**Hand-over after the visit to a seaside town's events team**

They want a beach sand drawing robot: a battery machine that rolls along the damp sand at low tide and writes words and simple pictures, mark by mark, for people to read from the promenade. Their own technicians will build one, run it and repair it. There is no series to follow. It has to be cheap, and a broken part should be replaceable from ordinary mail-order stock or their own workshop.

What they need:

- A drawn band at least 1.4 m wide, as long as the beach allows. The machine must not roll over what it has drawn.
- Marks at least 8 mm deep and no more than 50 mm apart in either direction. They pulled a small test tool through their sand at about 10 mm depth and read 10 N.
- 1.5 hours on one charge, and at least 10 m of picture in that time.
- No more than 200 mm of drift off a straight line over 10 m. The beach is near level.
- Fits a van with 2.7 m of load length, in one piece. One person carries it, so 10 kg at most.
- Someone will lean a hand on it. Allow 100 N, anywhere on top of either end.
- Used on dry days only, but with blown sand, salt air and sun.
- Pictures are loaded from a laptop by USB. The laptop then goes back to the van, and the job is started and paused at the machine. After a stop it should carry on where it left off.
- One switch that cuts every drive and stays off, because children will be nearby.
- It carries their action camera: 120 g in its waterproof case, on the usual three-finger mount with a 22 mm square adhesive foot. The camera has its own battery.

**Design reasoning**

### What the sand asks for

The tool load is small: 10 N at the tip. The hard parts are width, weight and sand. A 1.4 m band with marks every 50 mm means 29 marks across. In 1.5 hours, 10 m at a 50 mm row pitch is 200 rows, or 27 s a row. I want a finer grid, 40 mm across by 35 mm along, so the target becomes 286 rows at 18.9 s each.

### One blade on a beam

A small rover that drags a tool is light, but its wheels cross its own drawing and its position error grows. A bar of fixed tools is fast. At the brief's limits it needs 29 servos of 60 g, which is 1.7 kg, and at 0.7 A each they could draw 20 A together.

I choose a beam between two roller trucks, with one carriage and one blade. The carriage crosses, the machine rolls on one row, and the carriage returns. The stroke is 1,600 mm, from y = 210 to 1,810 between outer walls 2,020 mm apart. The rollers run outside those walls, so they never touch the picture. Apart from the blade, the lowest part above it is the servo bracket, 20 mm over the sand.

The beam is 50 x 50 x 2 mm aluminium 6063-T6, 2,000 mm long, sawn and drilled. Its second moment is 148,000 mm⁴. Over 2,230 mm between roller middles, a 10 N carriage and the tube's own 20 N bend it by 0.23 + 0.29, about 0.5 mm. That is little against a 10 mm groove. Each face is also wide enough for two guide bearings side by side.

### Making the mark

A vertical plunger needs a slide working right above the sand. A swinging blade needs only a pivot, and a hobby servo already has one. The pivot is 40 mm up and the blade 50 mm long, so upright it digs 10 mm.

The torque is 10 N x 0.05 m = 0.5 N m. The servo stalls at 2 N m and bears 0.66 for good. Its free speed of 375°/s falls to about 280°/s at that load. Neighbouring marks join into a line. Over a blank the blade lifts 55°, which leaves its rounded end nearly 10 mm clear. At 200 mm/s a 40 mm step lasts 0.2 s and asks for 275°/s, which leaves nothing for the servo's acceleration. At 160 mm/s it lasts 0.25 s and asks for 220°/s. So the servo sets the drawing speed, 160 mm/s.

### Moving the carriage

A lead screw loses on speed. With an 8 mm lead it turns at 1,200 rpm for 160 mm/s, while an 8 mm rod on 2 m between simple supports whips at about 240 rpm (π²/L²·√(EI/ρA)). A GT2 belt with a 20-tooth pulley moves 40 mm a turn.

All five motors are NEMA 17 steppers run at 1.2 of their 1.7 A, to keep the printed mounts cool. They hold 0.3 N m and give about half of that running. On a 6.37 mm pitch radius, 0.15 N m is 24 N. The blade takes 10 N, and 14 N remains for friction, cable chain and acceleration.

Plain sliding pads would grind sand into the tube. The carriage rolls on sixteen sealed 608 bearings, four to a face, with 210 mm between its two sets. Eight sit on M8 bolts and eight on turned stainless pins. One side of each opposed pair is adjustable, to take up play.

### Rolling straight on soft ground

At 7.8 kg the weight is 77 N, or 19 N a roller on average. On a 160 mm roller that is 0.12 N/mm. A 40 mm wheel would press four times as hard along its width. The rollers are 94 mm across, with 54 shallow ribs.

Each has its own motor and a 3:1 belt: 0.45 N m, or 9.6 N at the rim. Four give 38 N, half the machine's weight. While the blade works, its drag runs along the axles. Acting 93 mm off the beam's centre, it leaves only about 0.4 N at each end to turn the rollers, so their drivers are off for most of the time.

Drift of 200 mm in 10 m is a curve of 250 m radius. The two ends, 2.23 m apart, may then differ by 0.9 % in travel, or 0.8 mm in roller diameter. Separate motors let the firmware trim that without steering gear.

### The overhung axles

Each axle is an M10 threaded rod in two 61900 bearings, which are as large outside as a 608. The roller's middle is 109 mm outside the outer bearing. At the thread root (section modulus 53 mm³), 19 N gives 39 N/mm². A hand at the middle of a deck gives about 140. At the deck's corner one roller takes 137 N, and the rod sees 137 x 109 / 53, about 280 N/mm². A4-80 yields at 600. An M8 rod has half the modulus and would see 560, which leaves almost nothing for the nuts' tension and the carriage's weight at that end.

A turned spacer between the inner rings takes the nuts' squeeze. It is 13 mm across and the roller's hub 14, as 12 mm would leave under 1 mm of wall. Two nuts jammed together outside the pulley form a head on the rod, and the outer one sits in the roller's hexagon pocket and drives it.

### Printed ends, turned sleeves, bought drives

For one machine, moulds make no sense, and welded ends would still need bearing seats and motor faces. The housings, rollers, carriage and small holders are printed in PETG, which asks for 45° undersides and a flat face to start from. The housings start on their outer wall, and their bearing seats are reamed.

Each housing takes 50 mm of beam and one M5 cross bolt. The socket has 0.4 mm of play, which would let a roller tilt 1.3 mm along its length. Eight crush ribs above and below the tube remove that tilt. Sideways, only the bolt's squeeze takes up the play. Spacers and pins are turned. Motors, belts, bearings, controller, drivers and servo are stock items. The shield is a two-layer board of our own.

### Leads and power

The servo's lead rides in a cable chain lying on its side. A stay cord holds the chain's long fixed run level. The plain end's motor leads go through the beam and unplug just inside it.

The battery stores 11.1 V x 2.2 Ah = 24 Wh. At an estimated mean of 12 W that is 2 hours. Peak current is about 4 A behind a 5 A fuse. A latching rocker feeds every drive. A full job of 41 marks by 286 rows needs 1.5 kB, and the controller's permanent memory holds 4.

### Building and servicing it

The carriage is fitted out and slid onto the beam. Each end is built with its bearings, motors, axles and rollers, then pushed on and bolted. The long belt is clamped, then chain, boards and display follow. To remove the plain end later, release the long belt, draw one cross bolt and unplug the two motor leads as the end comes off. For the control end, first release the chain and its cord too, and unplug the leads that come from chain and beam.

### Check against the brief

The model that follows has no cover over the boards and battery, no motor shrouds, no belt guards and no stop button on top; all four hold up its release.

- **Band:** met, 1,600 mm, with no roller on the picture. The frame sets no limit to its length, but the memory holds about 780 rows (4,000 x 8 / 41), or 27 m. A longer picture must be loaded in parts. The battery has to be changed about every 2 hours, well before 27 m.
- **Marks:** the 40 x 35 mm grid meets the spacing. Depth is 10 mm on flat sand. Both are to be tested, with the sweep asking for 220 of the servo's 280°/s. Whether the groove of a 5 mm thick blade can be read from the promenade isn't shown. It has to be tried on their sand; a broader blade would need its drag and the servo worked out again.
- **Charge:** 1.5 hours met on the estimated draw. A row takes 10 + 5.3 + 0.7 = 16.0 s, and 10 m is 286 rows, with up to 18.9 s for each. That leaves 2.9 s a row for starts and stops; rows 30 mm apart would leave only 0.3 s. To be tested with the servo.
- **Drift:** to be tested. Nothing senses slip, and lost carriage steps show only at the home switch.
- **Length:** met, 2,393 mm.
- **Mass:** 7.8 kg estimated without the cover, shrouds, guards and button, to be weighed with them.
- **Hand load:** met by the axles, with 280 of 600 N/mm² at a deck's corner. Missed on the control end's boards and battery, which have no cover to lean on, and on the display case: its face is centred 59 mm outside the axle, and 100 N there tips the machine (5.9 against 4.1 N m). The boards and the battery need a stiff cover that carries the display in its side. Its top must end at the deck's edge, where 100 N makes 2.6 N m; on the battery's outer wall, 39.5 mm outside the axle, it would make nearly 4.0. How the cover stands on the deck among boards and leads, and how it opens for the battery and the USB lead, has to be worked out. The printed socket is to be tested. Kneeling on a deck will bend the axles.
- **Sand, salt and sun:** missed for the electronics and motors, neither of them sealed. The boards lie open on the deck for access and cooling. The cover must also keep sand out. The motors need shrouds, whose shape has to leave them free to slide in their slots. Both are to be tested for heat. The servo is a sealed one, as it works right above the sand. The guide and axle bearings are sealed and stainless, because plain steel would rust in time. The long belt's idler still has plain steel ones and must get the same kind. PETG softens near 80 °C, so the loaded housings have to be measured in full sun with the motors running.
- **Laptop-free running and resuming:** the memory and controls are there; the firmware is to be tested.
- **Stop:** met in function, missed in reach. The switch is small and sits low, at one end only. A large red latching button on top of that end must replace it. Its seat in the cover's top, clear of the boards and plugs below, has to be worked out with the cover. The belts can still catch a child's finger where they meet their pulleys, and need guards there.
- **Camera:** it fits the plain end's deck. The deck is left whole under the foot, where two tie slots would cut into the bond. The bond is to be tested.
- **Cost and spares:** not costed; the parts list must be priced before release. Everything is stock, printed, sawn or turned, except the shield, so a spare one goes with the machine.

The chain is the other weak spot. Its fixed end droops by an estimated 3 to 5 mm, which the carriage's bevelled edge allows for, and its longest free run can stray 14 of the 16 mm to the long belt. That last 2 mm has to be proved on the built chain, and if they touch, the chain must be moved further out, as a fixed guide between them would stand in the carriage's way.

design.py (build123d, millimetres) builds the pieces and their assembly, and ends with product, the parts list, where each made piece names the folder of its shop programs. Its other words: bodies: what moves as one, the first standing still; joins: how the copies of a body hold; joints: a tree, each at 0 in the pose drawn; stops: copies that meet at the end of a range; loops: pins that close a linkage; couples: gears, screws, belts and cables; followers: pushed along until they touch; rolls: how it runs on the floor; cables: drawn only; order: each copy with the way it comes from, and how far; show: about six seconds of the product at work; along: threaded on before the wire is fixed; digs: goes into the ground; in_place: wound, tied or threaded where it sits; yearly: how many are made in a year; spec: the ratings, loads, sizes and flows of such a product; drives: what moves each axis; tools: tool points with their payload. Part 1 of 3:

FILE: design.py
"""Beach sand printer: a square beam on two roller trucks, with a carriage that dips a blade into the sand."""

import math

from build123d import *


# It rolls along x. y runs along the beam from the plain end's outer wall to the control end's.
X, Y, Z = Vector(1, 0, 0), Vector(0, 1, 0), Vector(0, 0, 1)
SIDES = (-1, 1)
ON_BASE = (Align.CENTER, Align.CENTER, Align.MIN)
HANGING = (Align.CENTER, Align.CENTER, Align.MAX)

# Fasteners, by thread size
CAP_HEAD = {3: (5.5, 2.5), 5: (8.5, 4)}  # ISO 4762: head, key
PAN_HEAD = {2.2: (4.2, 1.8), 2.9: (5.5, 2.4)}  # ISO 7049: head, height
HEX_FLATS = {3: 5.5, 5: 8, 7: 10, 8: 13, 10: 16}
HEX_HEAD = {5: 3.5, 8: 5.3}  # ISO 4017
NUT_H = {3: 2.4, 5: 4.7, 8: 6.8, 10: 8.4}  # ISO 4032
LOCK_NUT_H = {3: 4, 5: 6.2, 8: 9.2, 10: 11.9}  # ISO 7040
WASHER = {3: (3.2, 7, 0.5), 5: (5.3, 15, 1)}  # ISO 7089 M3, ISO 7093 M5: bore, outside, thickness
CLEAR = {2.2: 2.6, 2.9: 3.4, 3: 3.4, 5: 5.5, 10: 10.2}
PILOT = {2.2: 1.7, 2.9: 2.3}
PILOT_DEPTH = {2.2: 6, 2.9: 8.5}
INSERT_D, INSERT_L, INSERT_HOLE = 4, 4, 5.5
ROD_EDGE = 0.8
LEAD_IN, PRESS = 0.5, 0.05  # chamfer; interference in plastic

# Ball bearing 608
BEARING_BORE, BEARING_D, BEARING_W, BEARING_EDGE, INNER_RING_D = 8, 22, 7, 0.3, 12.5

# Ball bearing 61900 on the axles, as large outside as a 608
AXLE_D, AXLE_BEARING_W, AXLE_RING_D = 10, 6, 13.5

# NEMA 17 stepper
MOTOR_W, MOTOR_L, MOTOR_CORNER = 42.3, 40, 4.5
MOTOR_FRONT, MOTOR_REAR = 8, 9
ROTOR_D = 25
MOTOR_SCREWS, MOTOR_THREAD = 31, 4.5
MOTOR_PILOT_D, MOTOR_PILOT_H = 22, 2
SHAFT_D, SHAFT_L, SHAFT_FLAT, SHAFT_FLAT_L = 5, 24, 2, 15
MOTOR_SOCKET, MOTOR_PLUG = (16, 6, 7), (13, 9, 4.5)  # JST PH, 6 poles
MOTOR_PLUG_IN = 4

# GT2 belts and pulleys
PITCH, BELT_W, BELT_BACK, BELT_LAND = 2, 6, 0.376, 0.254
TOOTH_H, TOOTH_ROOT, TOOTH_TIP = 0.7, 1.2, 0.7
GROOVE_H, GROOVE_MOUTH, GROOVE_FLOOR = 0.75, 1.3, 0.9
SMALL_TEETH, LARGE_TEETH = 20, 60
SMALL_PULLEY, LARGE_PULLEY = (16, 16, SHAFT_D, 3), (42, 20, AXLE_D, 4)  # flange, hub, bore, set screw
PULLEY_HUB_L, PULLEY_FLANGE, PULLEY_FACE = 7, 1, 7
PULLEY_L = PULLEY_HUB_L + PULLEY_FACE + 2 * PULLEY_FLANGE
PULLEY_MID = PULLEY_HUB_L + PULLEY_FLANGE + PULLEY_FACE / 2
SET_SCREW_L = 5
SHORT_BELT_CENTRES = 97.165  # 276 mm belt
IDLER_D, IDLER_W, IDLER_HUB_D, IDLER_HUB_L = 18, 8.6, 8, 9

# Beam
BEAM_W, BEAM_L, BEAM_Z = 50, 2000, 75
BEAM_WALL, BEAM_CORNER = 2, 0.5
BEAM_JOINT_X, BEAM_JOINT_Y, SLACK_FOLD = 8, 100, 70  # where the plain end's leads unplug, and the fold that lets them be drawn out

# Rollers and axles
ROLLER_D, ROLLER_L, ROLLER_EDGE, ROLLER_NOSE = 94, 160, 2.5, 3.5
RIBS, FLUTE_W, FLUTE_DEPTH = 54, 4, 1
CONE_D, CONE_FLOOR_D, CONE_DEPTH = 86, 26, 26
ROLLER_BORE, ROLLER_HUB, ROLLER_BOSS, ROLLER_WALL = 10.2, 14, (28, 12), 3
CELL_SIDES, WEBS, WEB_T, ROOF_H, HUB_RELIEF = 12, 3, 1.7, 44, 10.6
AXLE_X, AXLE_Z = 54, ROLLER_D / 2
AXLE_L, AXLE_END_Y = 255, 77
SPACER_D, SPACER_EDGE, RING_L = 13, 0.3, 2

# End housing: y from its outer wall toward the span
HOUSING_W, WALL, SIDE_WALL, KNEE_Z, GUSSET_FOOT_Z = 160, 10, 5, 130, 111
DECK_Z, DECK_T, DECK_L = 187, 8, 100
TIE_SLOT, TIE_PITCH, TIE_COUNT, TIE_MID_Y = (8, 3.4), (15, 25), (10, 4), 53
SOCKET_W, SOCKET_L = 60, 60
SOCKET_PLAY = 0.4
CRUSH_RIBS_X, CRUSH_RIB_R = (17, 22), 2
LOBE_R, LOBE_BLEND, LOBE_ROOT_X, LOBE_ROOT_Y, ARCH_Z = 16, 8, 47, 12, 40
AXLE_PASSAGE, SEAT_D, SEAT_DEPTH = 18, BEARING_D - PRESS, AXLE_BEARING_W - BEARING_EDGE
PASSAGE_RIBS, PASSAGE_RIB_W, RIBBED_BORE = 4, 2.5, SPACER_D + 0.7
CROSS_BOLT_Y, CROSS_BOLT_L = 35, 70
MOTOR_X, MOTOR_TRAVEL, SHAFT_SLOT = 53, 17, 10
MOTOR_Y = 5.5  # floor of the motor's pocket
MOTOR_Z = AXLE_Z + math.sqrt(SHORT_BELT_CENTRES**2 - (AXLE_X - MOTOR_X) ** 2)
WIRE_HOLES, WIRE_SLOT = ((-37, 103), (37, 95)), (13, 8)  # drawn out to pass a JST XH plug
BEAM_WIRE_Z, BEAM_WIRE_SLOT = 92, (18, 8)  # passes the second plug beside the first lead
SEAM, SEAM_Z = (68, 0.25, 1), 146
SIDE_HOLES_Y, SIDE_HOLE_Z = (24, 72), 170
SHELF_L, SHELF_Z, SHELF_T, BRACE_Y, BRACE_Z = 150, 157, 7, 103, 122
SHELF_SLOT_X, SHELF_SLOT_Y = 24.5, 142
BELT_END_Y, IDLER_TRAVEL, IDLER_SLACK, IDLER_SPACER_D = 122, 8, 1, 14
SPAN = BEAM_L + 2 * WALL
PULLEY_LIFT = MOTOR_Y + RING_L
BELT_Z = SHELF_Z - PULLEY_LIFT - PULLEY_MID
BELT_X = SMALL_TEETH * PITCH / (2 * math.pi)
LONG_BELT_CENTRES = SPAN - 2 * BELT_END_Y
IDLER_SPACER_L = SHELF_Z - SHELF_T - BELT_Z - IDLER_HUB_L / 2
SPACER_L = SOCKET_L - 2 * AXLE_BEARING_W
ROLLER_OUT = RING_L + PULLEY_L + NUT_H[10]

# Carriage: from the middle of the beam
CARRIAGE_Y, STROKE = 765, 1600
CARRIAGE_W, CARRIAGE_L, CARRIAGE_BORE = 90, 190, 54
GUIDE_Y, GUIDE_SPREAD, GUIDE_OUT = 105, 17.5, (BEAM_W + BEARING_D) / 2
BOLT_LUG_W, PIN_LUG_W, GUIDE_BOLT_L = 60, 53, 70
GUIDE_PIN_L, GUIDE_PLAY, GUIDE_BOLT_HOLE, GUIDE_PIN_HOLE, GUIDE_LAND_D = 50, 0.5, 8.4, 7.9, 11
GUIDE_PIN_D, WAIST_D, WAIST_L, CENTRE_DEPTH, ADJUSTER_L = BEARING_BORE - 0.03, 6, 4, 1.5, 6
GUIDE_TRAVEL, PUNCH_HOLE, GUIDE_PIN_DEPTH = 1.2, 4, (PIN_LUG_W + GUIDE_PIN_L) / 2 - ROD_EDGE
CARRIAGE_ROOM, CARRIAGE_ROOM_L = 78, 150
RIB_X, RIB_TOP, RIB_FOOT_X, RIB_FOOT_H = -15, 64, 12, 7
TOWER_Y, TOWER_L, TOWER_TOP, TOWER_CORNER = 61, 34, 73, 4
CLAMP_Z, CLAMP_H, CLAMP_T, CLAMP_SCREWS = BELT_Z - BEAM_Z, 20, 4, 12
CLAMP_GRIP = 0.4  # squeezes the belt's back by a third
BRACKET_X, BRACKET_ROOT, BRACKET_TIP, BRACKET_TOP, BRACKET_FOOT = 76, 100, 26, 10, -55
BRACKET_EYE = (19, 36)  # steep enough to print
WINDOW_SILL, POST_X, POST_W = -33, 63, 8
PIVOT_Z = -35
DUCT_AT, DUCT, DUCT_MOUTH = (-35.5, 86), (10, 4.6), (13, 6)  # passes a JR servo plug and seats its socket
CHAIN_BEVEL, CHAIN_BEVEL_L, JR_SOCKET_SUNK = 10, 125, 4
FLOOR_DUCT_Z = -CARRIAGE_ROOM / 2
NOTCH_W, NOTCH_END_X, NOTCH_WALL = 5, 43.5, 2  # for the servo's grommet and lead
JR_PLUG, JR_SOCKET, JR_PLUG_IN = (8, 2.7, 14), (10.4, 4, 18), 10

# Standard hobby servo and the stylus on it: from the underside of the ears
SERVO_L, SERVO_W, SERVO_UP, SERVO_DOWN, SERVO_NOSE = 40.4, 20, 10, 26.7, 10.1
SERVO_EARS, SERVO_EAR_T, SERVO_HOLES, SERVO_HOLE_D = 54.5, 2.5, (49.5, 10), 4.4
SERVO_MID = SERVO_NOSE - SERVO_L / 2
SERVO_LEAD, SERVO_PLAY, GROMMET = 4 - SERVO_DOWN, 0.8, (3, 4.5, 3)
COLLAR_D, COLLAR_TOP, SPLINE_D, SPLINE_TOP, SPLINE_THREAD = 13, 11.6, 5.9, 15.4, 4.8
HORN_HUB_D, HORN_TIP_D, HORN_REACH, HORN_T, HORN_TOP = 8.4, 4.2, 17, 2, 16.6
STYLUS_L, STYLUS_T, STYLUS_HUB_D, STYLUS_TIP_D, STYLUS_BEVEL = 50, 5, 18, 8, 2
STYLUS_SWING = (-110, 70)  # from straight down, where the tip is 10 deep in the sand
STYLUS_POSE = -40

# Cable chain 10 x 20, lying on its side. Links and bends count from the carriage.
LINK_PITCH, LINK_W, LINK_H, LINK_ROOM_W, LINK_ROOM_H = 20, 27, 15, 20, 10
LINK_PIN_D, LINK_PLAY, LINK_BAR = 5, 0.2, 10
CHAIN_END_L, CHAIN_END_HOLES = 33, (14, 28)
CHAIN_START = (-30, 40, 60)  # on the carriage
RETURN_LINKS, LOOP_LINKS, RUN_LINKS, KNEE_LINKS, STAYED_LINKS = 14, 7, 27, 4, 36
LOOP_BEND, KNEE_BEND = 180 / LOOP_LINKS, 1.3
CHAIN_BENDS = [0] * RETURN_LINKS + [LOOP_BEND] * LOOP_LINKS + [0] * RUN_LINKS + [KNEE_BEND] * KNEE_LINKS + [0] * STAYED_LINKS
# The loop never reaches the stayed links. The stay cord runs behind their pins, so that its pull holds them on their stops, straight as a boom.
ROLLING_LINKS = len(CHAIN_BENDS) - STAYED_LINKS - 1
LINK_SWING = (-0.05, 40)  # no back-bend but for the stops' give: the longest return run strays 14 of the 16 mm to the long belt
STRAP_W, STRAP_T, STRAP_HEAD = 3.6, 1.2, (6.2, 6.4, 4.6)  # cable tie at the cord's end

# Battery and its holder: y from the inner edge of the control deck
BATTERY = (24, 34, 105)
HOLDER_X, HOLDER_WALL, HOLDER_PLAY, HOLDER_FOOT_Z, HOLDER_TOP_Z = -78, 3, 1, 126, 200
HOLDER_W, HOLDER_L = (size + HOLDER_PLAY + 2 * HOLDER_WALL for size in BATTERY[:2])
FLANGE_X, FLANGE = -60, (28, 20, 4)
LEDGE_Y, LEDGE_L = -30, 32
LEDGE_RELIEF = (11, 12, 4)
CORD_EYE, CORD_LUG = (-56, -36, 188), (14, 5, 14)
XT60, XT60_NOSE, XT60_SLEEVE_L, XT60_AT, XT60_DIP = (13, 8, 16), 7, 30, (-12, 55, 253), 8
BALANCE_PLUG_AT = (-62, -5, 304)
REGULATOR, REGULATOR_AT = (21, 43, 12), (-60, 46)

# Display case: x of its face runs along the beam, y up the slope
PANEL_AT, PANEL_TILT = (113, 40, 161), 40
CASE_L, CASE_W, CASE_DEPTH, CASE_WALL, LID_T = 120, 54, 36, 2.5, 2.4
CASE_BACK = 4
LID_SCREWS, LID_BOSS, LCD_POST_D = (111, 45), 7, 5.5
LCD_X, LCD_BOARD, LCD_HOLES, LCD_BEZEL, LCD_VIEW = -12, (80, 36), (75, 31), (71.3, 24.3, 7.6), (64.5, 16)  # 1602 module
ROCKER_AT, ROCKER_RIM, ROCKER_CUT, ROCKER_DEPTH = (42, -12.5), (15, 21, 2), (13, 19.4), 12.5
ROCKER, ROCKER_TILT, ROCKER_TABS, ROCKER_TAB_L = (11, 16.6), 10, (-7, 0), 7.5
DIAL_AT, DIAL_BODY, DIAL_WALL = (42, 13), (12, 13.2, 6.5), 1.8  # EC11 rotary encoder
DIAL_PIN, DIAL_PIN_PITCH, DIAL_DISC_D, DIAL_DISC_T = (0.8, 0.4, 3.5), 2.5, 9, 2
DIAL_BUSH_D, DIAL_BUSH_L, DIAL_NUT_H, DIAL_NECK_D = 7, 5, 2, 5
DIAL_SHAFT_D, DIAL_SHAFT_L, DIAL_FLAT, DIAL_FLAT_L = 6, 15, 1.5, 7
KNOB_D, KNOB_H, KNOB_FLUTES, KNOB_DEPTH, KNOB_HOLLOW, KNOB_LIFT = 15, 16, 18, 13, (12, 3.5), 3
LCD_GLASS_T, BACKPACK, BACKPACK_AT = 2, (42, 19, 10.5), (-8, 6)
HOLSTER_X, HOLSTER_Z, USB_A_GRIP = 22, -23, 6  # keeps the programming lead's plug out of the sand
USB_A_BODY, USB_A_CORNER, USB_A_SHELL = (16, 8, 18), 2, (12, 4.5, 12)
DISPLAY_HOLE, DISPLAY_NOTCH, SWITCH_SLOT = (8, -16), 5, (86.5, 85)  # cable ways

# Home switch: in the control housing's coordinates
HOME_Y, HOME_Z = 87.3, BEAM_Z + GUIDE_OUT
SWITCH_BODY, SWITCH_FOOT, SWITCH_HOLES = (19.8, 10.2, 6.4), 2.9, 9.5
SWITCH_TABS, SWITCH_TAB_L = (-8, 0.8, 8), 6.4
LEVER_HINGE, LEVER_L, LEVER_LIFT, LEVER_W = (-8.6, 7.6), 16, 12.5, 3.6
HOME_BLOCK_W, HOME_BLOCK_L, HOME_FLANGE_T, HOME_TOP_Z = 44, 31, 3, 120
HOME_SCREW_X, HOME_SCREW_Z, HOME_GAP = 17, 115, 0.6
STOP_W, STOP_L = 24, 36.3

# Boards: x from the USB end of the Arduino Mega, y from its power header's edge
PCB_T, GRID = 1.6, 2.54
MEGA_AT, MEGA, MEGA_LIFT = (67, 88), (101.6, 53.34), 3
MEGA_HOLES = ((13.97, 2.54), (15.24, 50.8), (90.17, 50.8), (96.52, 2.54))
MEGA_HEADERS = ((27.94, 2.54, 8), (50.8, 2.54, 8), (73.66, 2.54, 8), (18.8, 50.8, 10), (45.72, 50.8, 8), (68.58, 50.8, 8))  # first pin, poles
USB_Y, USB_OUT, USB_B, USB_B_SHELL = 38.1, 6.3, (16, 12, 11), (8, 8, 7.3)
USB_B_BODY_L = 32
STRIP_H, HEADER_H, PIN_D, PIN_L = 8.5, 5, 0.8, 6
SHIELD_OVERHANG = 7.5
DRIVER, DRIVER_ROWS, DRIVER_HEADER_H, CHIP_H = (20.3, 15.2), 12.7, 2.5, 1  # Pololu A4988 outline
SINK, SINK_FINS = (9, 9, 6), 5
DRIVERS_AT = ((30, 33), (52, 33), (74, 33), (36, 13.5), (58, 13.5))
XH_PITCH, XH_W, XH_H, XH_FLOOR, XH_PLUG_H = 2.5, 5.75, 7, 2, 7.8  # JST XH
MOTOR_SOCKETS_AT = ((30, 45), (52, 45), (74, 45), (36, -3), (58, -3))
DISPLAY_SOCKET_AT, REGULATOR_SOCKET_AT, SERVO_SOCKET_AT, HOME_SOCKET_AT = (12, 45), (92.5, 27), (93, 36), (93, 45)
DISPLAY_POLES, REGULATOR_POLES = 7, 5  # motors 4, servo 3, home switch 2: no plug fits another circuit's socket
TERMINAL_AT, TERMINAL, TERMINAL_PITCH, TERMINAL_MOUTH_Z = (6, 5.6), (10, 20.3, 13), 5.08, 4.5
FUSE_AT, FUSE = (16, 5), (3, 17.5, 24)

# Action camera: on the plain deck
CAMERA_AT, CAMERA_YAW, CAMERA_DIP, KNUCKLE_H = (64, 86), -36, 48, 19
CAMERA, CAMERA_LIFT, CAMERA_EDGE, DOOR_T = (62, 28, 52), 10, 4, 5
LENS_AT, LENS_D, LENS_H = (-12, 32), 26, 7
MOUNT_FOOT, KNUCKLE_D, FINGER_T = (22, 22, 4), 15, 3
THUMB_KNOB_D, THUMB_L, THUMB_THREAD_L = 18, 16, 20


def facing(point, z_dir, x_dir=None):
    """The place of a piece whose z axis points along z_dir."""
    return Location(Plane(origin=point, x_dir=x_dir, z_dir=z_dir))


def up(place, height):
    return place * Pos(0, 0, height)


def corners(width, height):
    return [(i * width / 2, j * height / 2) for i in SIDES for j in SIDES]


def pitch_radius(teeth):
    return teeth * PITCH / (2 * math.pi)


def chain_pins():
    """The place of each link's rear pins, and last that of the fixed end's."""
    place, pins = CARRIAGE * Location(CHAIN_START, (0, 0, -90)), []
    for bend in CHAIN_BENDS:
        pins.append(place * Rot(0, 0, -bend))
        place = pins[-1] * Pos(LINK_PITCH, 0, 0)
    return [*pins, place]


# Frames that several pieces share
PLAIN_END, CONTROL_END = ENDS = (Location(), Location((0, SPAN, 0), (0, 0, 180)))
DECK = Pos(0, SPAN - DECK_L, 0)
CARRIAGE = Pos(0, CARRIAGE_Y, BEAM_Z)
CHAIN_PINS = chain_pins()
PANEL = Location(PANEL_AT, (0, PANEL_TILT, 0)) * Rot(0, 0, 90)  # on the deck
HOLSTER = facing((HOLSTER_X, -CASE_W / 2, HOLSTER_Z), Y, Z)  # on the display case
MOTOR_MOUTH = Pos(0, -MOTOR_W / 2 - MOTOR_SOCKET[1], MOTOR_REAR / 2 - MOTOR_L)  # on a motor
HUB_HOLES = [facing((0, 0, PULLEY_HUB_L / 2), way) for way in (X, Y)]  # on a pulley
SERVO_SEAT = facing((BRACKET_X, 0, PIVOT_Z), X, -Z)  # on the carriage
MEGA_SEAT = DECK * Location((*MEGA_AT, DECK_Z), (0, 0, 180))
BOTTOM_AXES, TOP_AXES = ([facing((0, i * GUIDE_Y, j * GUIDE_OUT), X, Y) for i in SIDES] for j in SIDES)  # on the carriage
TRAILING_AXES, LEADING_AXES = ([facing((j * GUIDE_OUT, i * GUIDE_Y, 0), Z, Y) for i in SIDES] for j in SIDES)
BOLT_AXES, PIN_AXES = BOTTOM_AXES + TOP_AXES, TRAILING_AXES + LEADING_AXES
ADJUSTERS = [facing(way * CARRIAGE_W / 2 + Y * i * GUIDE_Y, way) for way in (-Z, -X) for i in SIDES]
CLAMP_SEATS = [facing((-BELT_X - BELT_BACK, i * TOWER_Y, CLAMP_Z), X, Y) for i in SIDES]
MOVING_END_SCREWS = [facing((CHAIN_START[0] + LINK_H / 2, CHAIN_START[1] + y, CHAIN_START[2]), -X) for y in CHAIN_END_HOLES]
FIXED_END = DECK.inverse() * CHAIN_PINS[-1]
FIXED_END_SCREWS = [FIXED_END * facing((x, LINK_H / 2, 0), -Y) for x in CHAIN_END_HOLES]
SERVO_SCREWS = [SERVO_SEAT * Pos(SERVO_MID + x, y) for x, y in corners(*SERVO_HOLES)]
BEARING_SEATS = [facing((i * AXLE_X, y, AXLE_Z), way) for i in SIDES for y, way in ((0, -Y), (SOCKET_L, Y))]  # in a housing
HOME_SCREWS = [facing((i * HOME_SCREW_X, SOCKET_L, HOME_SCREW_Z), Y) for i in SIDES]
MEGA_SCREWS = [CONTROL_END.inverse() * MEGA_SEAT * Pos(x, y) for x, y in MEGA_HOLES]
TIE_SLOTS = [Pos(0, TIE_MID_Y) * place for place in GridLocations(*TIE_PITCH, *TIE_COUNT).locations]
FLANGE_SCREWS = [Pos(FLANGE_X + i * TIE_PITCH[0] / 2, DECK_L - max(p.position.Y for p in TIE_SLOTS), DECK_Z + FLANGE[2]) for i in SIDES]
LID_SCREW_SEATS = [Pos(x, y, -LID_T) for x, y in corners(*LID_SCREWS)]
LCD_POSTS = [facing((LCD_X + x, y, -LCD_BEZEL[2]), -Z) for x, y in corners(*LCD_HOLES)]  # on the lid
SWITCH_SCREWS = [Pos(i * SWITCH_HOLES / 2, HOME_Y - SOCKET_L, HOME_Z - SWITCH_BODY[2] / 2 - BEAM_Z - BEAM_W / 2) for i in SIDES]  # on its holder


# ---------------------------------------------------------------- made pieces


def make_beam():
    with BuildPart() as beam:
        with BuildSketch(Plane.XZ):
            RectangleRounded(BEAM_W, BEAM_W, BEAM_CORNER)
            Rectangle(BEAM_W - 2 * BEAM_WALL, BEAM_W - 2 * BEAM_WALL, mode=Mode.SUBTRACT)
        extrude(amount=BEAM_L / 2, both=True)
        with Locations(*[facing((0, i * (SPAN / 2 - CROSS_BOLT_Y), 0), X) for i in SIDES]):
            Cylinder(CLEAR[5] / 2, BEAM_W, mode=Mode.SUBTRACT)
    return beam.part


def housing_body():
    """What both end housings share. It is printed on its outer wall."""
    half, under_deck, under_shelf = HOUSING_W / 2, DECK_Z - DECK_T, SHELF_Z - SHELF_T
    to_knee = Vector(half - AXLE_X, KNEE_Z - AXLE_Z)
    turn = math.atan2(to_knee.Y, to_knee.X) - math.acos(LOBE_R / to_knee.length)
    tangent = (AXLE_X + LOBE_R * math.cos(turn), AXLE_Z + LOBE_R * math.sin(turn))
    with BuildSketch() as outline:
        with BuildLine():
            Polyline((0, DECK_Z), (half, DECK_Z), (half, KNEE_Z), tangent)
            RadiusArc(tangent, (AXLE_X, AXLE_Z - LOBE_R), LOBE_R)
            Polyline((AXLE_X, AXLE_Z - LOBE_R), (BEAM_W / 2, ARCH_Z), (0, ARCH_Z), (0, DECK_Z))
        make_face()
        mirror(about=Plane.YZ)
    with BuildPart() as housing:
        # socket block and axle lobes
        with BuildSketch(Plane.XZ) as core:
            with Locations((0, SHELF_Z / 2)):
                Rectangle(SOCKET_W, SHELF_Z)
            with Locations((0, AXLE_Z)):
                SlotCenterToCenter(2 * AXLE_X, 2 * LOBE_R)
            fillet([v for v in core.vertices() if abs(abs(v.X) - SOCKET_W / 2) + abs(v.Y - AXLE_Z - LOBE_R) < 0.01], LOBE_BLEND)
            Polygon((-AXLE_X, 0), (AXLE_X, 0), (AXLE_X, AXLE_Z - LOBE_R), (BEAM_W / 2, ARCH_Z), (-BEAM_W / 2, ARCH_Z), (-AXLE_X, AXLE_Z - LOBE_R), align=None, mode=Mode.SUBTRACT)
        extrude(amount=-SOCKET_L)
        # the lobes grow out of the block at 45 degrees
        with BuildSketch():
            Polygon((LOBE_ROOT_X, 0), (half, 0), (half, LOBE_ROOT_Y + half - LOBE_ROOT_X), (LOBE_ROOT_X, LOBE_ROOT_Y), align=None)
            mirror(about=Plane.YZ)
        extrude(amount=BEAM_Z, mode=Mode.SUBTRACT)
        # outer wall and side gussets
        with BuildPart():
            with BuildSketch(Plane.YZ):
                Polygon((0, 0), (WALL, 0), (WALL, GUSSET_FOOT_Z), (DECK_L, under_deck), (DECK_L, DECK_Z), (0, DECK_Z), align=None)
            extrude(amount=HOUSING_W, both=True)
            with BuildSketch(Plane.XZ):
                add(outline.sketch)
            extrude(amount=-DECK_L, mode=Mode.INTERSECT)
            with Locations((0, WALL + DECK_L / 2, under_deck)):
                Box(HOUSING_W - 2 * SIDE_WALL, DECK_L, under_deck, align=HANGING, mode=Mode.SUBTRACT)
        # shelf for the long belt's pulley, on a brace
        with BuildSketch(Plane.YZ):
            Polygon((SOCKET_L, BRACE_Z), (BRACE_Y, under_shelf), (SHELF_L, under_shelf), (SHELF_L, SHELF_Z), (SOCKET_L, SHELF_Z), align=None)
        extrude(amount=SOCKET_W / 2, both=True)
        fillet(housing.edges().filter_by(Axis.Z).group_by(Axis.Y)[-1], 3)
        # beam socket with its lead-in and cross bolt
        with Locations(facing((0, WALL, BEAM_Z), Y)):
            Box(BEAM_W + SOCKET_PLAY, BEAM_W + SOCKET_PLAY, SOCKET_L - WALL, align=ON_BASE, mode=Mode.SUBTRACT)
        chamfer(housing.edges(Select.LAST).group_by(Axis.Y)[-1], 2 * LEAD_IN)
        with Locations(facing((0, CROSS_BOLT_Y, BEAM_Z), X)):
            Cylinder(CLEAR[5] / 2, SOCKET_W, mode=Mode.SUBTRACT)
        with Locations(*[facing((i * SOCKET_W / 2, CROSS_BOLT_Y, BEAM_Z), i * X) for i in SIDES]):
            Cylinder(WASHER[5][1] / 2 + LEAD_IN, LOBE_BLEND, align=ON_BASE, mode=Mode.SUBTRACT)
        # crush ribs over and under the tube keep the housing from rocking on its bolt; as printed they are 0.1 to 0.2 tighter
        with BuildSketch(facing((0, WALL, BEAM_Z), Y, X)):
            with Locations(*[(i * x, 0) for i in SIDES for x in CRUSH_RIBS_X]):
                with GridLocations(0, BEAM_W - PRESS + 2 * CRUSH_RIB_R, 1, 2):
                    Circle(CRUSH_RIB_R)
        extrude(amount=SOCKET_L - WALL)
        with BuildSketch(facing((0, SOCKET_L, BEAM_Z), -Y, X)):
            mouth = BEAM_W + SOCKET_PLAY + 4 * LEAD_IN
            Rectangle(mouth, mouth)
        extrude(amount=3 * LEAD_IN, taper=45, mode=Mode.SUBTRACT)
        # ribs in each axle's passage keep the loose spacer in line until the axle is through
        with BuildSketch(Plane.XZ):
            with Locations(*[(i * AXLE_X, AXLE_Z) for i in SIDES]):
                Circle(AXLE_PASSAGE / 2)
                with PolarLocations(AXLE_PASSAGE / 2, PASSAGE_RIBS, start_angle=45):
                    Rectangle(AXLE_PASSAGE - RIBBED_BORE, PASSAGE_RIB_W, mode=Mode.SUBTRACT)
        extrude(amount=-SOCKET_L, mode=Mode.SUBTRACT)
        # seats for 61900 bearings; their shoulders at 45 degrees lead the spacer in between the ribs
        with Locations(*BEARING_SEATS):
            Cylinder(SEAT_D / 2, SEAT_DEPTH, align=HANGING, mode=Mode.SUBTRACT)
            Cone(SEAT_D / 2, SEAT_D / 2 + LEAD_IN, LEAD_IN, align=HANGING, mode=Mode.SUBTRACT)
            with Locations((0, 0, -SEAT_DEPTH)):
                Cone(SPACER_D / 2, SEAT_D / 2, (SEAT_D - SPACER_D) / 2, align=HANGING, mode=Mode.SUBTRACT)
        # screws for the carriage's end stop
        with Locations(*HOME_SCREWS):
            Cylinder(PILOT[2.9] / 2, PILOT_DEPTH[2.9], align=HANGING, mode=Mode.SUBTRACT)
        # NEMA 17 faces, slotted to tension the belts
        motors = [(i * MOTOR_X, MOTOR_Z) for i in SIDES]
        with BuildSketch(Plane.XZ.offset(-WALL)):
            with Locations(*motors):
                Rectangle(MOTOR_W + 0.6, MOTOR_W + MOTOR_TRAVEL)
        extrude(amount=WALL - MOTOR_Y, mode=Mode.SUBTRACT)
        with BuildSketch(Plane.XZ.offset(-MOTOR_Y)):
            with Locations(*motors):
                SlotCenterToCenter(MOTOR_TRAVEL, MOTOR_PILOT_D + 0.4, rotation=90)
        extrude(amount=MOTOR_PILOT_H + 0.3, mode=Mode.SUBTRACT)
        with BuildSketch(Plane.XZ):
            with Locations(*motors):
                SlotCenterToCenter(MOTOR_TRAVEL, SHAFT_SLOT, rotation=90)
                with GridLocations(MOTOR_SCREWS, MOTOR_SCREWS, 2, 2):
                    SlotCenterToCenter(MOTOR_TRAVEL, CLEAR[3], rotation=90)
            # ways for the motor leads
            with Locations(*WIRE_HOLES):
                SlotOverall(*WIRE_SLOT)
            with Locations((0, BEAM_WIRE_Z)):
                SlotOverall(*BEAM_WIRE_SLOT)
        extrude(amount=-WALL, mode=Mode.SUBTRACT)
    return housing.part


def make_plain_housing():
    with BuildPart() as housing:
        add(housing_body())
        with BuildSketch(Plane.XY.offset(DECK_Z)):
            with Locations(*[slot for slot in TIE_SLOTS if (slot.position - Pos(*CAMERA_AT).position).length > (MOUNT_FOOT[0] + TIE_SLOT[0]) / 2]):  # none under the camera's foot
                SlotOverall(*TIE_SLOT, rotation=90)
        extrude(amount=-DECK_T, mode=Mode.SUBTRACT)
        # fine seam across the wall, between the motors
        with Locations((0, 0, SEAM_Z)):
            Box(*SEAM, align=(Align.CENTER, Align.MIN, Align.CENTER), mode=Mode.SUBTRACT)
        # the idler's bolt slides to tension the long belt
        with BuildSketch(Plane.XY.offset(SHELF_Z)):
            with Locations((0, BELT_END_Y + IDLER_SLACK - IDLER_TRAVEL / 2)):
                SlotCenterToCenter(IDLER_TRAVEL, CLEAR[5], rotation=90)
        extrude(amount=-SHELF_T, mode=Mode.SUBTRACT)
    return housing.part


def make_control_housing():
    with BuildPart() as housing:
        add(housing_body())
        # the deck is left whole round the controller's screws
        with BuildSketch(Plane.XY.offset(DECK_Z)):
            with Locations(*[slot for slot in TIE_SLOTS if all((up(slot, DECK_Z).position - screw.position).length > TIE_SLOT[0] for screw in MEGA_SCREWS)]):
                SlotOverall(*TIE_SLOT, rotation=90)
        extrude(amount=-DECK_T, mode=Mode.SUBTRACT)
        with Locations(*MEGA_SCREWS):
            Cylinder(PILOT[2.2] / 2, DECK_T, align=HANGING, mode=Mode.SUBTRACT)
        # NEMA 17 face for the carriage motor; the pilot's hole is a teardrop
        with BuildSketch(Pos(0, BELT_END_Y, SHELF_Z)):
            pilot = MOTOR_PILOT_D / 2 + 0.2
            Circle(pilot)
            Rectangle(pilot, pilot, rotation=45, align=Align.MIN)
        extrude(amount=-SHELF_T, mode=Mode.SUBTRACT)
        chamfer(housing.edges(Select.LAST).group_by(Axis.Z)[-1], LEAD_IN)
        with Locations(facing((0, BELT_END_Y, SHELF_Z - SHELF_T), -Z)):
            with GridLocations(MOTOR_SCREWS, MOTOR_SCREWS, 2, 2):
                Cylinder(CLEAR[3] / 2, SHELF_T, align=HANGING, mode=Mode.SUBTRACT)
                Cylinder(CAP_HEAD[3][0] / 2 + 0.5, 3, align=HANGING, mode=Mode.SUBTRACT)
        # slots for cable ties beside the motor
        with BuildSketch(Plane.XY.offset(SHELF_Z)):
            with Locations(*[(i * SHELF_SLOT_X, SHELF_SLOT_Y) for i in SIDES]):
                SlotOverall(*TIE_SLOT, rotation=90)
        extrude(amount=-SHELF_T, mode=Mode.SUBTRACT)
        # inserts for the display case
        with Locations(*[facing((-HOUSING_W / 2, y, SIDE_HOLE_Z), -X) for y in SIDE_HOLES_Y]):
            Cylinder(INSERT_D / 2, SIDE_WALL, align=HANGING, mode=Mode.SUBTRACT)
    return housing.part


def make_roller():
    rim, bore = ROLLER_D / 2, ROLLER_BORE / 2
    with BuildPart() as roller:
        with BuildSketch(Plane.XZ) as section:
            Polygon((bore, 0), (rim, 0), (rim, ROLLER_L), (CONE_D / 2, ROLLER_L), (CONE_FLOOR_D / 2, ROLLER_L - CONE_DEPTH), (bore, ROLLER_L - CONE_DEPTH), align=None)
            chamfer(section.vertices().group_by(Axis.X)[-1].sort_by(Axis.Y)[0], ROLLER_EDGE)
            fillet(section.vertices().group_by(Axis.X)[-1].sort_by(Axis.Y)[-1], ROLLER_NOSE)
        revolve(axis=Axis.Z)
        # flutes between the ribs of the tread
        with BuildSketch():
            with PolarLocations(rim, RIBS):
                Polygon((0, -FLUTE_W / 2), (0, FLUTE_W / 2), (-FLUTE_DEPTH, 0), align=None)
        extrude(amount=ROLLER_L, mode=Mode.SUBTRACT)
        # sealed cells between a hexagonal hub and radial webs, under a sloping roof
        with BuildPart(mode=Mode.SUBTRACT):
            with BuildSketch(Plane.XY.offset(ROLLER_WALL)):
                RegularPolygon(rim - ROLLER_WALL, CELL_SIDES)
                RegularPolygon(ROLLER_HUB / 2, 6, major_radius=False, mode=Mode.SUBTRACT)
                with PolarLocations(rim / 2, WEBS):
                    Rectangle(rim, WEB_T, mode=Mode.SUBTRACT)
            extrude(amount=ROLLER_L - ROLLER_WALL)
            Cylinder(ROLLER_BOSS[0] / 2, ROLLER_BOSS[1], align=ON_BASE, mode=Mode.SUBTRACT)
            with BuildSketch(Plane.XY.offset(ROLLER_L)):
                RegularPolygon(rim + ROLLER_WALL, CELL_SIDES)
            extrude(amount=-ROOF_H, taper=45, mode=Mode.SUBTRACT)
        # the hub touches the axle at its two ends only
        with BuildSketch(Plane.XY.offset(ROLLER_BOSS[1] + ROLLER_WALL)):
            RegularPolygon(HUB_RELIEF / 2, 6, major_radius=False)
        extrude(amount=ROLLER_L - ROOF_H - ROLLER_BOSS[1], mode=Mode.SUBTRACT)
        with BuildSketch(Plane.XY.offset(ROLLER_L - ROOF_H + ROLLER_WALL)):
            RegularPolygon(HUB_RELIEF / 2, 6, major_radius=False)
        extrude(amount=1, taper=45, mode=Mode.SUBTRACT)
        # the nut in this pocket drives the roller; as printed it is 0.1 to 0.2 tight
        with BuildSketch():
            RegularPolygon(HEX_FLATS[10] / 2, 6, major_radius=False)
        extrude(amount=NUT_H[10], mode=Mode.SUBTRACT)
        chamfer(roller.edges(Select.LAST).group_by(Axis.Z)[0], LEAD_IN)
    return roller.part


def sleeve(length):
    """A turned sleeve on the axle that touches inner rings only"""
    with BuildPart() as tube:
        with BuildSketch(Plane.XZ) as section:
            with Locations((CLEAR[10] / 2, 0)):
                Rectangle((SPACER_D - CLEAR[10]) / 2, length, align=Align.MIN)
            chamfer(section.vertices().group_by(Axis.X)[-1], SPACER_EDGE)
        revolve(axis=Axis.Z)
    return tube.part


def make_bearing_spacer():
    with BuildPart() as spacer:
        add(sleeve(SPACER_L))
        chamfer(spacer.edges().filter_by(GeomType.CIRCLE).group_by(SortBy.RADIUS)[0], SPACER_EDGE)
    return spacer.part


def make_spacer_ring():
    return sleeve(RING_L)


def make_idler_spacer():
    """Wide under the shelf and narrow at the idler's hub"""
    bore, wide, narrow = CLEAR[5] / 2, IDLER_SPACER_D / 2, IDLER_HUB_D / 2
    with BuildPart() as spacer:
        with BuildSketch(Plane.XZ):
            Polygon((bore, 0), (wide - SPACER_EDGE, 0), (wide, SPACER_EDGE), (wide, IDLER_SPACER_L - wide + narrow), (narrow, IDLER_SPACER_L), (bore, IDLER_SPACER_L), align=None)
        revolve(axis=Axis.Z)
    return spacer.part


def make_guide_pin():
    """A slip fit in two 608 bearings. The tip of a set screw in its waist keeps it from sliding out"""
    with BuildPart() as pin:
        with BuildSketch(Plane.XZ) as section:
            Rectangle(GUIDE_PIN_D / 2, GUIDE_PIN_L, align=Align.MIN)
            chamfer(section.vertices().group_by(Axis.X)[-1], ROD_EDGE)
            with Locations((WAIST_D / 2, GUIDE_PIN_L / 2)):
                Rectangle(GUIDE_PIN_D, WAIST_L, align=(Align.MIN, Align.CENTER), mode=Mode.SUBTRACT)
        revolve(axis=Axis.Z)
        # centre for the lathe's tailstock
        with Locations((0, 0, GUIDE_PIN_L)):
            Cone(0, CENTRE_DEPTH, CENTRE_DEPTH, align=HANGING, mode=Mode.SUBTRACT)
    return pin.part


def make_carriage():
    half, face = CARRIAGE_W / 2, -BELT_X - BELT_BACK
    lug_d = 2 * (half - GUIDE_OUT)
    with BuildPart() as carriage:
        with BuildSketch(Plane.XZ):
            Rectangle(CARRIAGE_W, CARRIAGE_W)
            Rectangle(CARRIAGE_BORE, CARRIAGE_BORE, mode=Mode.SUBTRACT)
        extrude(amount=CARRIAGE_L / 2, both=True)
        # each wall runs on into a round-nosed lug at both ends
        with BuildSketch(Plane.YZ):
            with GridLocations(0, 2 * GUIDE_OUT, 1, 2):
                SlotCenterToCenter(2 * GUIDE_Y, lug_d)
        extrude(amount=BOLT_LUG_W / 2, both=True)
        with BuildSketch():
            with GridLocations(2 * GUIDE_OUT, 0, 2, 1):
                SlotCenterToCenter(2 * GUIDE_Y, lug_d, rotation=90)
        extrude(amount=PIN_LUG_W / 2, both=True)
        # the walls are thinned from inside between the two ends
        with BuildSketch(Plane.XZ):
            RegularPolygon(CARRIAGE_ROOM / 2, 8, major_radius=False, rotation=22.5)
        extrude(amount=CARRIAGE_ROOM_L / 2, both=True, mode=Mode.SUBTRACT)
        # pockets for sixteen 608 bearings, with lands for their inner rings
        with BuildPart(mode=Mode.PRIVATE) as pocket:
            with BuildSketch(Plane.XZ):
                gap, land, rim = (BEARING_W + GUIDE_PLAY) / 2, GUIDE_LAND_D / 2, BEARING_D / 2 + 1
                Polygon((0, -gap), (land, -gap), (land + LEAD_IN, -gap - LEAD_IN), (rim, -gap - LEAD_IN), (rim, gap + LEAD_IN), (land + LEAD_IN, gap + LEAD_IN), (land, gap), (0, gap), align=None)
            revolve(axis=Axis.Z)
        with Locations(*[up(axis, i * GUIDE_SPREAD) for axis in BOLT_AXES + PIN_AXES for i in SIDES]):
            add(pocket.part, mode=Mode.SUBTRACT)
        # the top bolts and the leading pins are fixed; each pin stands on a shoulder over a punch hole
        for axes, width, d, depth in ((TOP_AXES, BOLT_LUG_W, GUIDE_BOLT_HOLE, BOLT_LUG_W), (LEADING_AXES, PIN_LUG_W, GUIDE_PIN_HOLE, GUIDE_PIN_DEPTH)):
            with Locations(*[up(axis, width / 2) for axis in axes]):
                Cylinder(d / 2, depth, align=HANGING, mode=Mode.SUBTRACT)
                Cone(d / 2, d / 2 + LEAD_IN, LEAD_IN, align=HANGING, mode=Mode.SUBTRACT)
        with Locations(*[up(axis, PIN_LUG_W / 2 - GUIDE_PIN_DEPTH) for axis in LEADING_AXES]):
            Cone(PUNCH_HOLE / 2, GUIDE_PIN_HOLE / 2, (GUIDE_PIN_HOLE - PUNCH_HOLE) / 2, align=HANGING, mode=Mode.SUBTRACT)
        with Locations(*PIN_AXES):
            Cylinder(PUNCH_HOLE / 2, PIN_LUG_W, mode=Mode.SUBTRACT)
        # those opposite lie in slots, where set screws bring their bearings up to the beam
        for axes, width, depth in ((BOTTOM_AXES, BOLT_LUG_W, BOLT_LUG_W), (TRAILING_AXES, PIN_LUG_W, (PIN_LUG_W + GUIDE_PIN_L) / 2)):
            with BuildSketch(*[up(axis, width / 2) for axis in axes]):
                SlotCenterToCenter(GUIDE_TRAVEL, GUIDE_BOLT_HOLE, rotation=90)
            extrude(amount=-depth, mode=Mode.SUBTRACT)
        with Locations(*ADJUSTERS):
            Cylinder(INSERT_D / 2, INSERT_HOLE, align=HANGING, mode=Mode.SUBTRACT)
        # rib with two towers for the belt's ends
        with BuildSketch(Plane.XZ):
            Polygon((RIB_X, half), (RIB_FOOT_X, half), (face, half + RIB_FOOT_H), (face, RIB_TOP), (RIB_X, RIB_TOP), align=None)
        extrude(amount=TOWER_Y + TOWER_L / 2, both=True)
        with BuildSketch(Plane.YZ.offset(RIB_X)) as towers:
            with Locations(*[(i * TOWER_Y, (RIB_TOP + TOWER_TOP) / 2) for i in SIDES]):
                Rectangle(TOWER_L, TOWER_TOP - RIB_TOP)
            fillet(towers.vertices().group_by(Axis.Y)[-1], TOWER_CORNER)
        extrude(amount=face - RIB_X)
        with Locations(*CLAMP_SEATS):
            with GridLocations(0, CLAMP_SCREWS, 1, 2):
                Cylinder(INSERT_D / 2, INSERT_HOLE, align=HANGING, mode=Mode.SUBTRACT)
        # pad for the chain's moving end
        pad_x, pad_y = CHAIN_START[0] + LINK_H / 2, CHAIN_START[1] + LINK_H / 2
        with Locations((pad_x, pad_y, half)):
            Box(RIB_X - pad_x, CHAIN_END_L - LINK_H / 2, CHAIN_START[2] + LINK_ROOM_W / 2 - half, align=Align.MIN)
        with Locations(*MOVING_END_SCREWS):
            Cylinder(PILOT[2.9] / 2, PILOT_DEPTH[2.9], align=HANGING, mode=Mode.SUBTRACT)
        with BuildSketch(Pos(*DUCT_AT)):
            SlotOverall(*DUCT)
        extrude(amount=half, both=True, mode=Mode.SUBTRACT)
        with BuildSketch(Pos(*DUCT_AT, half)):
            SlotOverall(*DUCT_MOUTH)
        extrude(amount=-JR_SOCKET[2] - JR_SOCKET_SUNK, mode=Mode.SUBTRACT)
        # a bevel passes under the drooping links at the chain's fixed end
        with BuildSketch(Plane.XZ.offset(-CARRIAGE_L / 2)):
            Polygon((-half, half), (-half, half - CHAIN_BEVEL), (CHAIN_BEVEL - half, half), align=None)
        extrude(amount=CHAIN_BEVEL_L, mode=Mode.SUBTRACT)
        # servo bracket: an A-frame above the servo, a foot below it and a post on each side
        with BuildPart():
            servo_top = PIVOT_Z - SERVO_MID + (SERVO_L + SERVO_PLAY) / 2
            with BuildSketch(Plane.XY.offset(BRACKET_FOOT)):
                Polygon((half, -BRACKET_ROOT / 2), (BRACKET_X, -BRACKET_TIP / 2), (BRACKET_X, BRACKET_TIP / 2), (half, BRACKET_ROOT / 2), align=None)
            extrude(amount=BRACKET_TOP - BRACKET_FOOT)
            with BuildSketch(Plane.XY.offset(servo_top)):
                eye = BRACKET_EYE[1] / 2
                Polygon((half, -eye), (half + 2, -eye), (half + BRACKET_EYE[0], 0), (half + 2, eye), (half, eye), align=None)
            extrude(amount=BRACKET_TOP - servo_top, mode=Mode.SUBTRACT)
            with BuildSketch(Plane.YZ.offset(half)):
                with Locations((0, (servo_top + WINDOW_SILL) / 2)):
                    Rectangle(BRACKET_ROOT, servo_top - WINDOW_SILL)
            extrude(amount=BRACKET_X - half, mode=Mode.SUBTRACT)
            with Locations(*[(POST_X, i * (SERVO_W + SERVO_PLAY + POST_W) / 2, WINDOW_SILL) for i in SIDES]):
                Box(POST_W, POST_W, servo_top - WINDOW_SILL, align=ON_BASE)
            with BuildSketch(Plane.YZ.offset(half)):
                with Locations((0, PIVOT_Z - SERVO_MID)):
                    Rectangle(SERVO_W + SERVO_PLAY, SERVO_L + SERVO_PLAY)
            extrude(amount=BRACKET_X - half, mode=Mode.SUBTRACT)
            with BuildSketch(Plane.XZ):
                Polygon((half, -half), (half, BRACKET_FOOT), (half + BRACKET_EYE[0], BRACKET_FOOT), align=None)
            extrude(amount=BRACKET_ROOT / 2, both=True, mode=Mode.SUBTRACT)
            with Locations(*SERVO_SCREWS):
                Cylinder(PILOT[2.9] / 2, PILOT_DEPTH[2.9], align=HANGING, mode=Mode.SUBTRACT)
        # the servo slides in with its lead in a notch that is open to the mounting face; a keel shuts it below
        with BuildSketch(Plane.XZ):
            heel = NOTCH_END_X - NOTCH_WALL
            Polygon((heel + BRACKET_FOOT + half, -half), (heel, BRACKET_FOOT), (half + BRACKET_EYE[0], BRACKET_FOOT), (half, -half), align=None)
        extrude(amount=NOTCH_W / 2 + NOTCH_WALL, both=True)
        with Locations((NOTCH_END_X, 0, BRACKET_FOOT + NOTCH_WALL)):
            Box(BRACKET_X - NOTCH_END_X, NOTCH_W, FLOOR_DUCT_Z - BRACKET_FOOT - NOTCH_WALL, align=(Align.MIN, Align.CENTER, Align.MIN), mode=Mode.SUBTRACT)
        # a duct in the floor leads on to the upright one; the plug is turned round the corner through a hatch
        corner = Vector(*DUCT_AT, FLOOR_DUCT_Z)
        run = Vector(half, 0, FLOOR_DUCT_Z) - corner
        with BuildSketch(facing(corner, run, Z)):
            SlotOverall(*DUCT, rotation=90)
        extrude(amount=run.length + DUCT_MOUTH[1], mode=Mode.SUBTRACT)
        with BuildSketch(facing(corner + Z * DUCT[1], -Z, run)):
            RectangleRounded(JR_PLUG[2] + DUCT[1], DUCT_MOUTH[0], 2, align=(Align.MIN, Align.CENTER))
        extrude(amount=half, mode=Mode.SUBTRACT)
    return carriage.part


def make_belt_clamp():
    """Its grooves take the teeth of a GT2 belt"""
    with BuildPart() as clamp:
        with BuildSketch():
            RectangleRounded(TOWER_L, CLAMP_H, TOWER_CORNER)
            with GridLocations(0, CLAMP_SCREWS, 1, 2):
                Circle(CLEAR[3] / 2, mode=Mode.SUBTRACT)
        extrude(amount=CLAMP_T)
        Box(TOWER_L, BELT_W + 0.6, CLAMP_GRIP, align=ON_BASE, mode=Mode.SUBTRACT)
        with GridLocations(PITCH, 0, TOWER_L // PITCH - 2, 1):
            Box(TOOTH_ROOT, BELT_W + 0.6, CLAMP_GRIP + GROOVE_H, align=ON_BASE, mode=Mode.SUBTRACT)
        with GridLocations(TOWER_L, 0, 2, 1):
            Box(PITCH + TOOTH_ROOT, BELT_W + 0.6, CLAMP_GRIP + GROOVE_H, align=ON_BASE, mode=Mode.SUBTRACT)
    return clamp.part


def tapered_arm(hub_d, tip_d, reach):
    """Two circles along x, joined by their tangents."""
    lean = math.asin((hub_d - tip_d) / 2 / reach)
    s, c = math.sin(lean) / 2, math.cos(lean) / 2
    with BuildSketch(mode=Mode.PRIVATE) as arm:
        with BuildLine():
            ThreePointArc((hub_d * s, hub_d * c), (-hub_d / 2, 0), (hub_d * s, -hub_d * c))
            Line((hub_d * s, -hub_d * c), (reach + tip_d * s, -tip_d * c))
            ThreePointArc((reach + tip_d * s, -tip_d * c), (reach + tip_d / 2, 0), (reach + tip_d * s, tip_d * c))
            Line((reach + tip_d * s, tip_d * c), (hub_d * s, hub_d * c))
        make_face()
    return arm.sketch


def make_stylus():
    with BuildPart() as stylus:
        extrude(tapered_arm(STYLUS_HUB_D, STYLUS_TIP_D, STYLUS_L - STYLUS_TIP_D / 2), amount=STYLUS_T)
        chamfer(stylus.edges().group_by(Axis.Z)[-1], STYLUS_BEVEL)
        # the horn's arm keys into this pocket
        extrude(tapered_arm(HORN_HUB_D + 0.3, HORN_TIP_D + 0.3, HORN_REACH), amount=HORN_T, mode=Mode.SUBTRACT)
        Cylinder(CLEAR[3] / 2, STYLUS_T, align=ON_BASE, mode=Mode.SUBTRACT)
    return stylus.part

def make_battery_holder():
    """An upright pocket for the battery, which also anchors the cable chain and its stay cord."""
    inner_side = HOLDER_X + HOLDER_W / 2
    with BuildPart() as holder:
        with Locations((HOLDER_X, -HOLDER_L / 2, HOLDER_FOOT_Z)):
            Box(HOLDER_W, HOLDER_L, HOLDER_TOP_Z - HOLDER_FOOT_Z, align=ON_BASE)
        fillet(holder.edges().filter_by(Axis.Z).group_by(Axis.X)[0], 2)
        # flange on the deck, with a web
        with Locations((FLANGE_X, (FLANGE[1] - HOLDER_WALL) / 2, DECK_Z)):
            Box(FLANGE[0], FLANGE[1] + HOLDER_WALL, FLANGE[2], align=ON_BASE)
        with BuildSketch(Plane.YZ.offset(FLANGE_X - FLANGE[0] / 2)):
            Polygon((0, DECK_Z), (FLANGE[1], DECK_Z), (FLANGE[1], DECK_Z + FLANGE[2]), (0, HOLDER_TOP_Z), align=None)
        extrude(amount=-SIDE_WALL)
        with Locations(*FLANGE_SCREWS):
            Cylinder(CLEAR[3] / 2, FLANGE[2], align=HANGING, mode=Mode.SUBTRACT)
        # ledge over the chain's fixed end, and the pad that it is screwed to
        with Locations((inner_side, LEDGE_Y, SHELF_Z)):
            Box(-inner_side - SOCKET_W / 2 - LEAD_IN, LEDGE_L, SHELF_T, align=(Align.MIN, Align.CENTER, Align.MAX))
        with Locations(FIXED_END * Pos(LINK_H / 2, LINK_H / 2, 0)):
            Box(CHAIN_END_L - LINK_H / 2, LINK_H, LINK_ROOM_W - 2 * HOLDER_WALL, align=(Align.MIN, Align.MIN, Align.CENTER))
        with Locations(*FIXED_END_SCREWS):
            Cylinder(PILOT[2.9] / 2, PILOT_DEPTH[2.9], align=HANGING, mode=Mode.SUBTRACT)
        # room under the ledge's corner for the chain's moving end
        with Locations((-SOCKET_W / 2 - LEAD_IN, LEDGE_Y - LEDGE_L / 2, SHELF_Z - SHELF_T)):
            Box(*LEDGE_RELIEF, align=(Align.MAX, Align.MIN, Align.MIN), mode=Mode.SUBTRACT)
        # eye for the stay cord
        with Locations(CORD_EYE):
            Box(*CORD_LUG)
            Cylinder(2, CORD_LUG[1], rotation=(90, 0, 0), mode=Mode.SUBTRACT)
        with Locations((HOLDER_X, -HOLDER_L / 2, HOLDER_FOOT_Z + HOLDER_WALL)):
            Box(BATTERY[0] + HOLDER_PLAY, BATTERY[1] + HOLDER_PLAY, BATTERY[2], align=ON_BASE, mode=Mode.SUBTRACT)
        chamfer(holder.edges(Select.LAST).group_by(Axis.Z)[-1], 2 * LEAD_IN)
    return holder.part


def make_display_case():
    side, deck = HOUSING_W / 2, PANEL.inverse()
    ridge = (PANEL * Pos(0, CASE_W / 2, -LID_T)).position
    with BuildPart(mode=Mode.PRIVATE) as room:
        with Locations((0, 0, -LID_T)):
            Box(CASE_L - 2 * CASE_WALL, CASE_W - 2 * CASE_WALL, CASE_DEPTH - LID_T - CASE_WALL, align=HANGING)
            with GridLocations(*LID_SCREWS, 2, 2):
                Box(LID_BOSS, LID_BOSS, CASE_DEPTH, align=HANGING, mode=Mode.SUBTRACT)
        with Locations(deck * Pos(side + CASE_BACK, *PANEL_AT[1:])):
            Box(CASE_W, CASE_L, 2 * CASE_W, align=(Align.MAX, Align.CENTER, Align.CENTER), mode=Mode.SUBTRACT)
        with Locations((HOLSTER_X, -CASE_W / 2, HOLSTER_Z + USB_A_BODY[0] / 2 + 2)):
            Box(USB_A_BODY[1] + 4, USB_A_BODY[2] + USB_A_SHELL[2] + 3, CASE_DEPTH, align=(Align.CENTER, Align.MIN, Align.MAX), mode=Mode.SUBTRACT)
    with BuildPart() as case:
        with Locations((0, 0, -LID_T)):
            Box(CASE_L, CASE_W, CASE_DEPTH - LID_T, align=HANGING)
        # a flat back lies on the housing's side
        with Locations(deck * Pos(side, -LEAD_IN, PANEL_AT[2])):
            Box(CASE_W, CASE_L, 2 * CASE_W, align=(Align.MAX, Align.MIN, Align.CENTER), mode=Mode.SUBTRACT)
        with BuildSketch(deck * Plane.XZ.location):
            Polygon((side, ridge.Z), (side, PANEL_AT[2]), (ridge.X, PANEL_AT[2]), (ridge.X, ridge.Z), align=None)
        extrude(amount=-DECK_L)
        add(room.part, mode=Mode.SUBTRACT)
        with Locations(*[deck * facing((side + CASE_BACK, DECK_L - y, SIDE_HOLE_Z), X) for y in SIDE_HOLES_Y]):
            Cylinder(CLEAR[3] / 2, CASE_BACK, align=HANGING, mode=Mode.SUBTRACT)
            Cylinder(CAP_HEAD[3][0] / 2 + 0.5, 10, align=ON_BASE, mode=Mode.SUBTRACT)
        with Locations(*LID_SCREW_SEATS):
            Cylinder(PILOT[2.9] / 2, PILOT_DEPTH[2.9], align=HANGING, mode=Mode.SUBTRACT)
        # holster that grips a USB A plug by its soft body
        with BuildSketch(HOLSTER):
            RectangleRounded(USB_A_BODY[0] - PRESS, USB_A_BODY[1] - PRESS, USB_A_CORNER)
        extrude(amount=USB_A_BODY[2] - USB_A_GRIP, mode=Mode.SUBTRACT)
        chamfer(case.edges(Select.LAST).group_by(Axis.Y)[0], LEAD_IN)
        with Locations(HOLSTER):
            Box(USB_A_SHELL[0] + 1, USB_A_SHELL[1] + 1, USB_A_BODY[2] - USB_A_GRIP + USB_A_SHELL[2] + 1, align=ON_BASE, mode=Mode.SUBTRACT)
        # the display's lead is laid into a notch; the switch's leads pass a slot
        with BuildSketch(Plane.YZ.offset(-CASE_L / 2)):
            with Locations((DISPLAY_HOLE[0], 0)):
                SlotCenterToCenter(-2 * DISPLAY_HOLE[1], DISPLAY_NOTCH, rotation=90)
        extrude(amount=CASE_WALL, mode=Mode.SUBTRACT)
        with BuildSketch(deck * Pos(*SWITCH_SLOT, ridge.Z)):
            SlotOverall(8, 4, rotation=90)
        extrude(amount=PANEL_AT[2] - ridge.Z, mode=Mode.SUBTRACT)
    return case.part


def make_display_lid():
    with BuildPart() as lid:
        with BuildSketch():
            Rectangle(CASE_L, CASE_W)
            with Locations((LCD_X, 0)):  # 1602 display
                Rectangle(LCD_BEZEL[0] + 0.6, LCD_BEZEL[1] + 0.6, mode=Mode.SUBTRACT)
            with Locations(ROCKER_AT):  # 21 x 15 rocker switch
                Rectangle(*ROCKER_CUT, mode=Mode.SUBTRACT)
            with Locations(DIAL_AT):
                Circle(DIAL_BUSH_D / 2 + 0.2, mode=Mode.SUBTRACT)
            with GridLocations(*LID_SCREWS, 2, 2):
                Circle(CLEAR[2.9] / 2, mode=Mode.SUBTRACT)
        extrude(amount=-LID_T)
        # a recess keeps the EC11 encoder from turning
        with Locations((*DIAL_AT, -DIAL_WALL)):
            Box(DIAL_BODY[0] + 0.4, DIAL_BODY[1] + 0.4, LID_T, align=HANGING, mode=Mode.SUBTRACT)
        # a tongue shuts the case's notch above the display's lead
        with Locations((-CASE_L / 2, DISPLAY_HOLE[0], 0)):
            Box(CASE_WALL, DISPLAY_NOTCH - 0.5, -DISPLAY_HOLE[1] - DISPLAY_NOTCH / 2, align=(Align.MIN, Align.CENTER, Align.MAX))
        with Locations(*LCD_POSTS):
            Cylinder(LCD_POST_D / 2, LCD_BEZEL[2] - LID_T, align=HANGING)
            Cylinder(PILOT[2.2] / 2, PILOT_DEPTH[2.2], align=HANGING, mode=Mode.SUBTRACT)
    return lid.part


def make_switch_holder():
    """The carriage's end stop, screwed to each housing just clear of the beam; at the control end it carries the home switch"""
    beam_top = BEAM_Z + BEAM_W / 2
    seat, top = SWITCH_SCREWS[0].position.Z, HOME_TOP_Z - beam_top
    with BuildPart() as holder:
        with BuildSketch(Plane.YZ):
            Polygon((0, HOME_GAP), (HOME_BLOCK_L, HOME_GAP), (HOME_BLOCK_L, seat), (HOME_FLANGE_T + 2, seat), (HOME_FLANGE_T, seat + 2), (HOME_FLANGE_T, top), (0, top), align=None)
        extrude(amount=HOME_BLOCK_W / 2, both=True)
        fillet(holder.edges().filter_by(Axis.Z).group_by(Axis.Y)[-1], 3)
        # the nose meets the carriage's top lug between its bearings
        with Locations((0, 0, HOME_GAP)):
            Box(STOP_W, STOP_L, seat - HOME_GAP, align=(Align.CENTER, Align.MIN, Align.MIN))
        with Locations(*[facing((i * HOME_SCREW_X, 0, HOME_SCREW_Z - beam_top), Y) for i in SIDES]):
            Cylinder(CLEAR[2.9] / 2, HOME_FLANGE_T, align=ON_BASE, mode=Mode.SUBTRACT)
        with Locations(*SWITCH_SCREWS):
            Cylinder(PILOT[2.2] / 2, seat, align=HANGING, mode=Mode.SUBTRACT)
    return holder.part


def make_shield():
    """The bare board, with the outline of a printer shield for the Arduino Mega."""
    with BuildPart() as shield:
        with BuildSketch():
            with Locations((0, -SHIELD_OVERHANG)):
                Rectangle(MEGA[0], MEGA[1] + SHIELD_OVERHANG, align=Align.MIN)
        extrude(amount=PCB_T)
    return shield.part
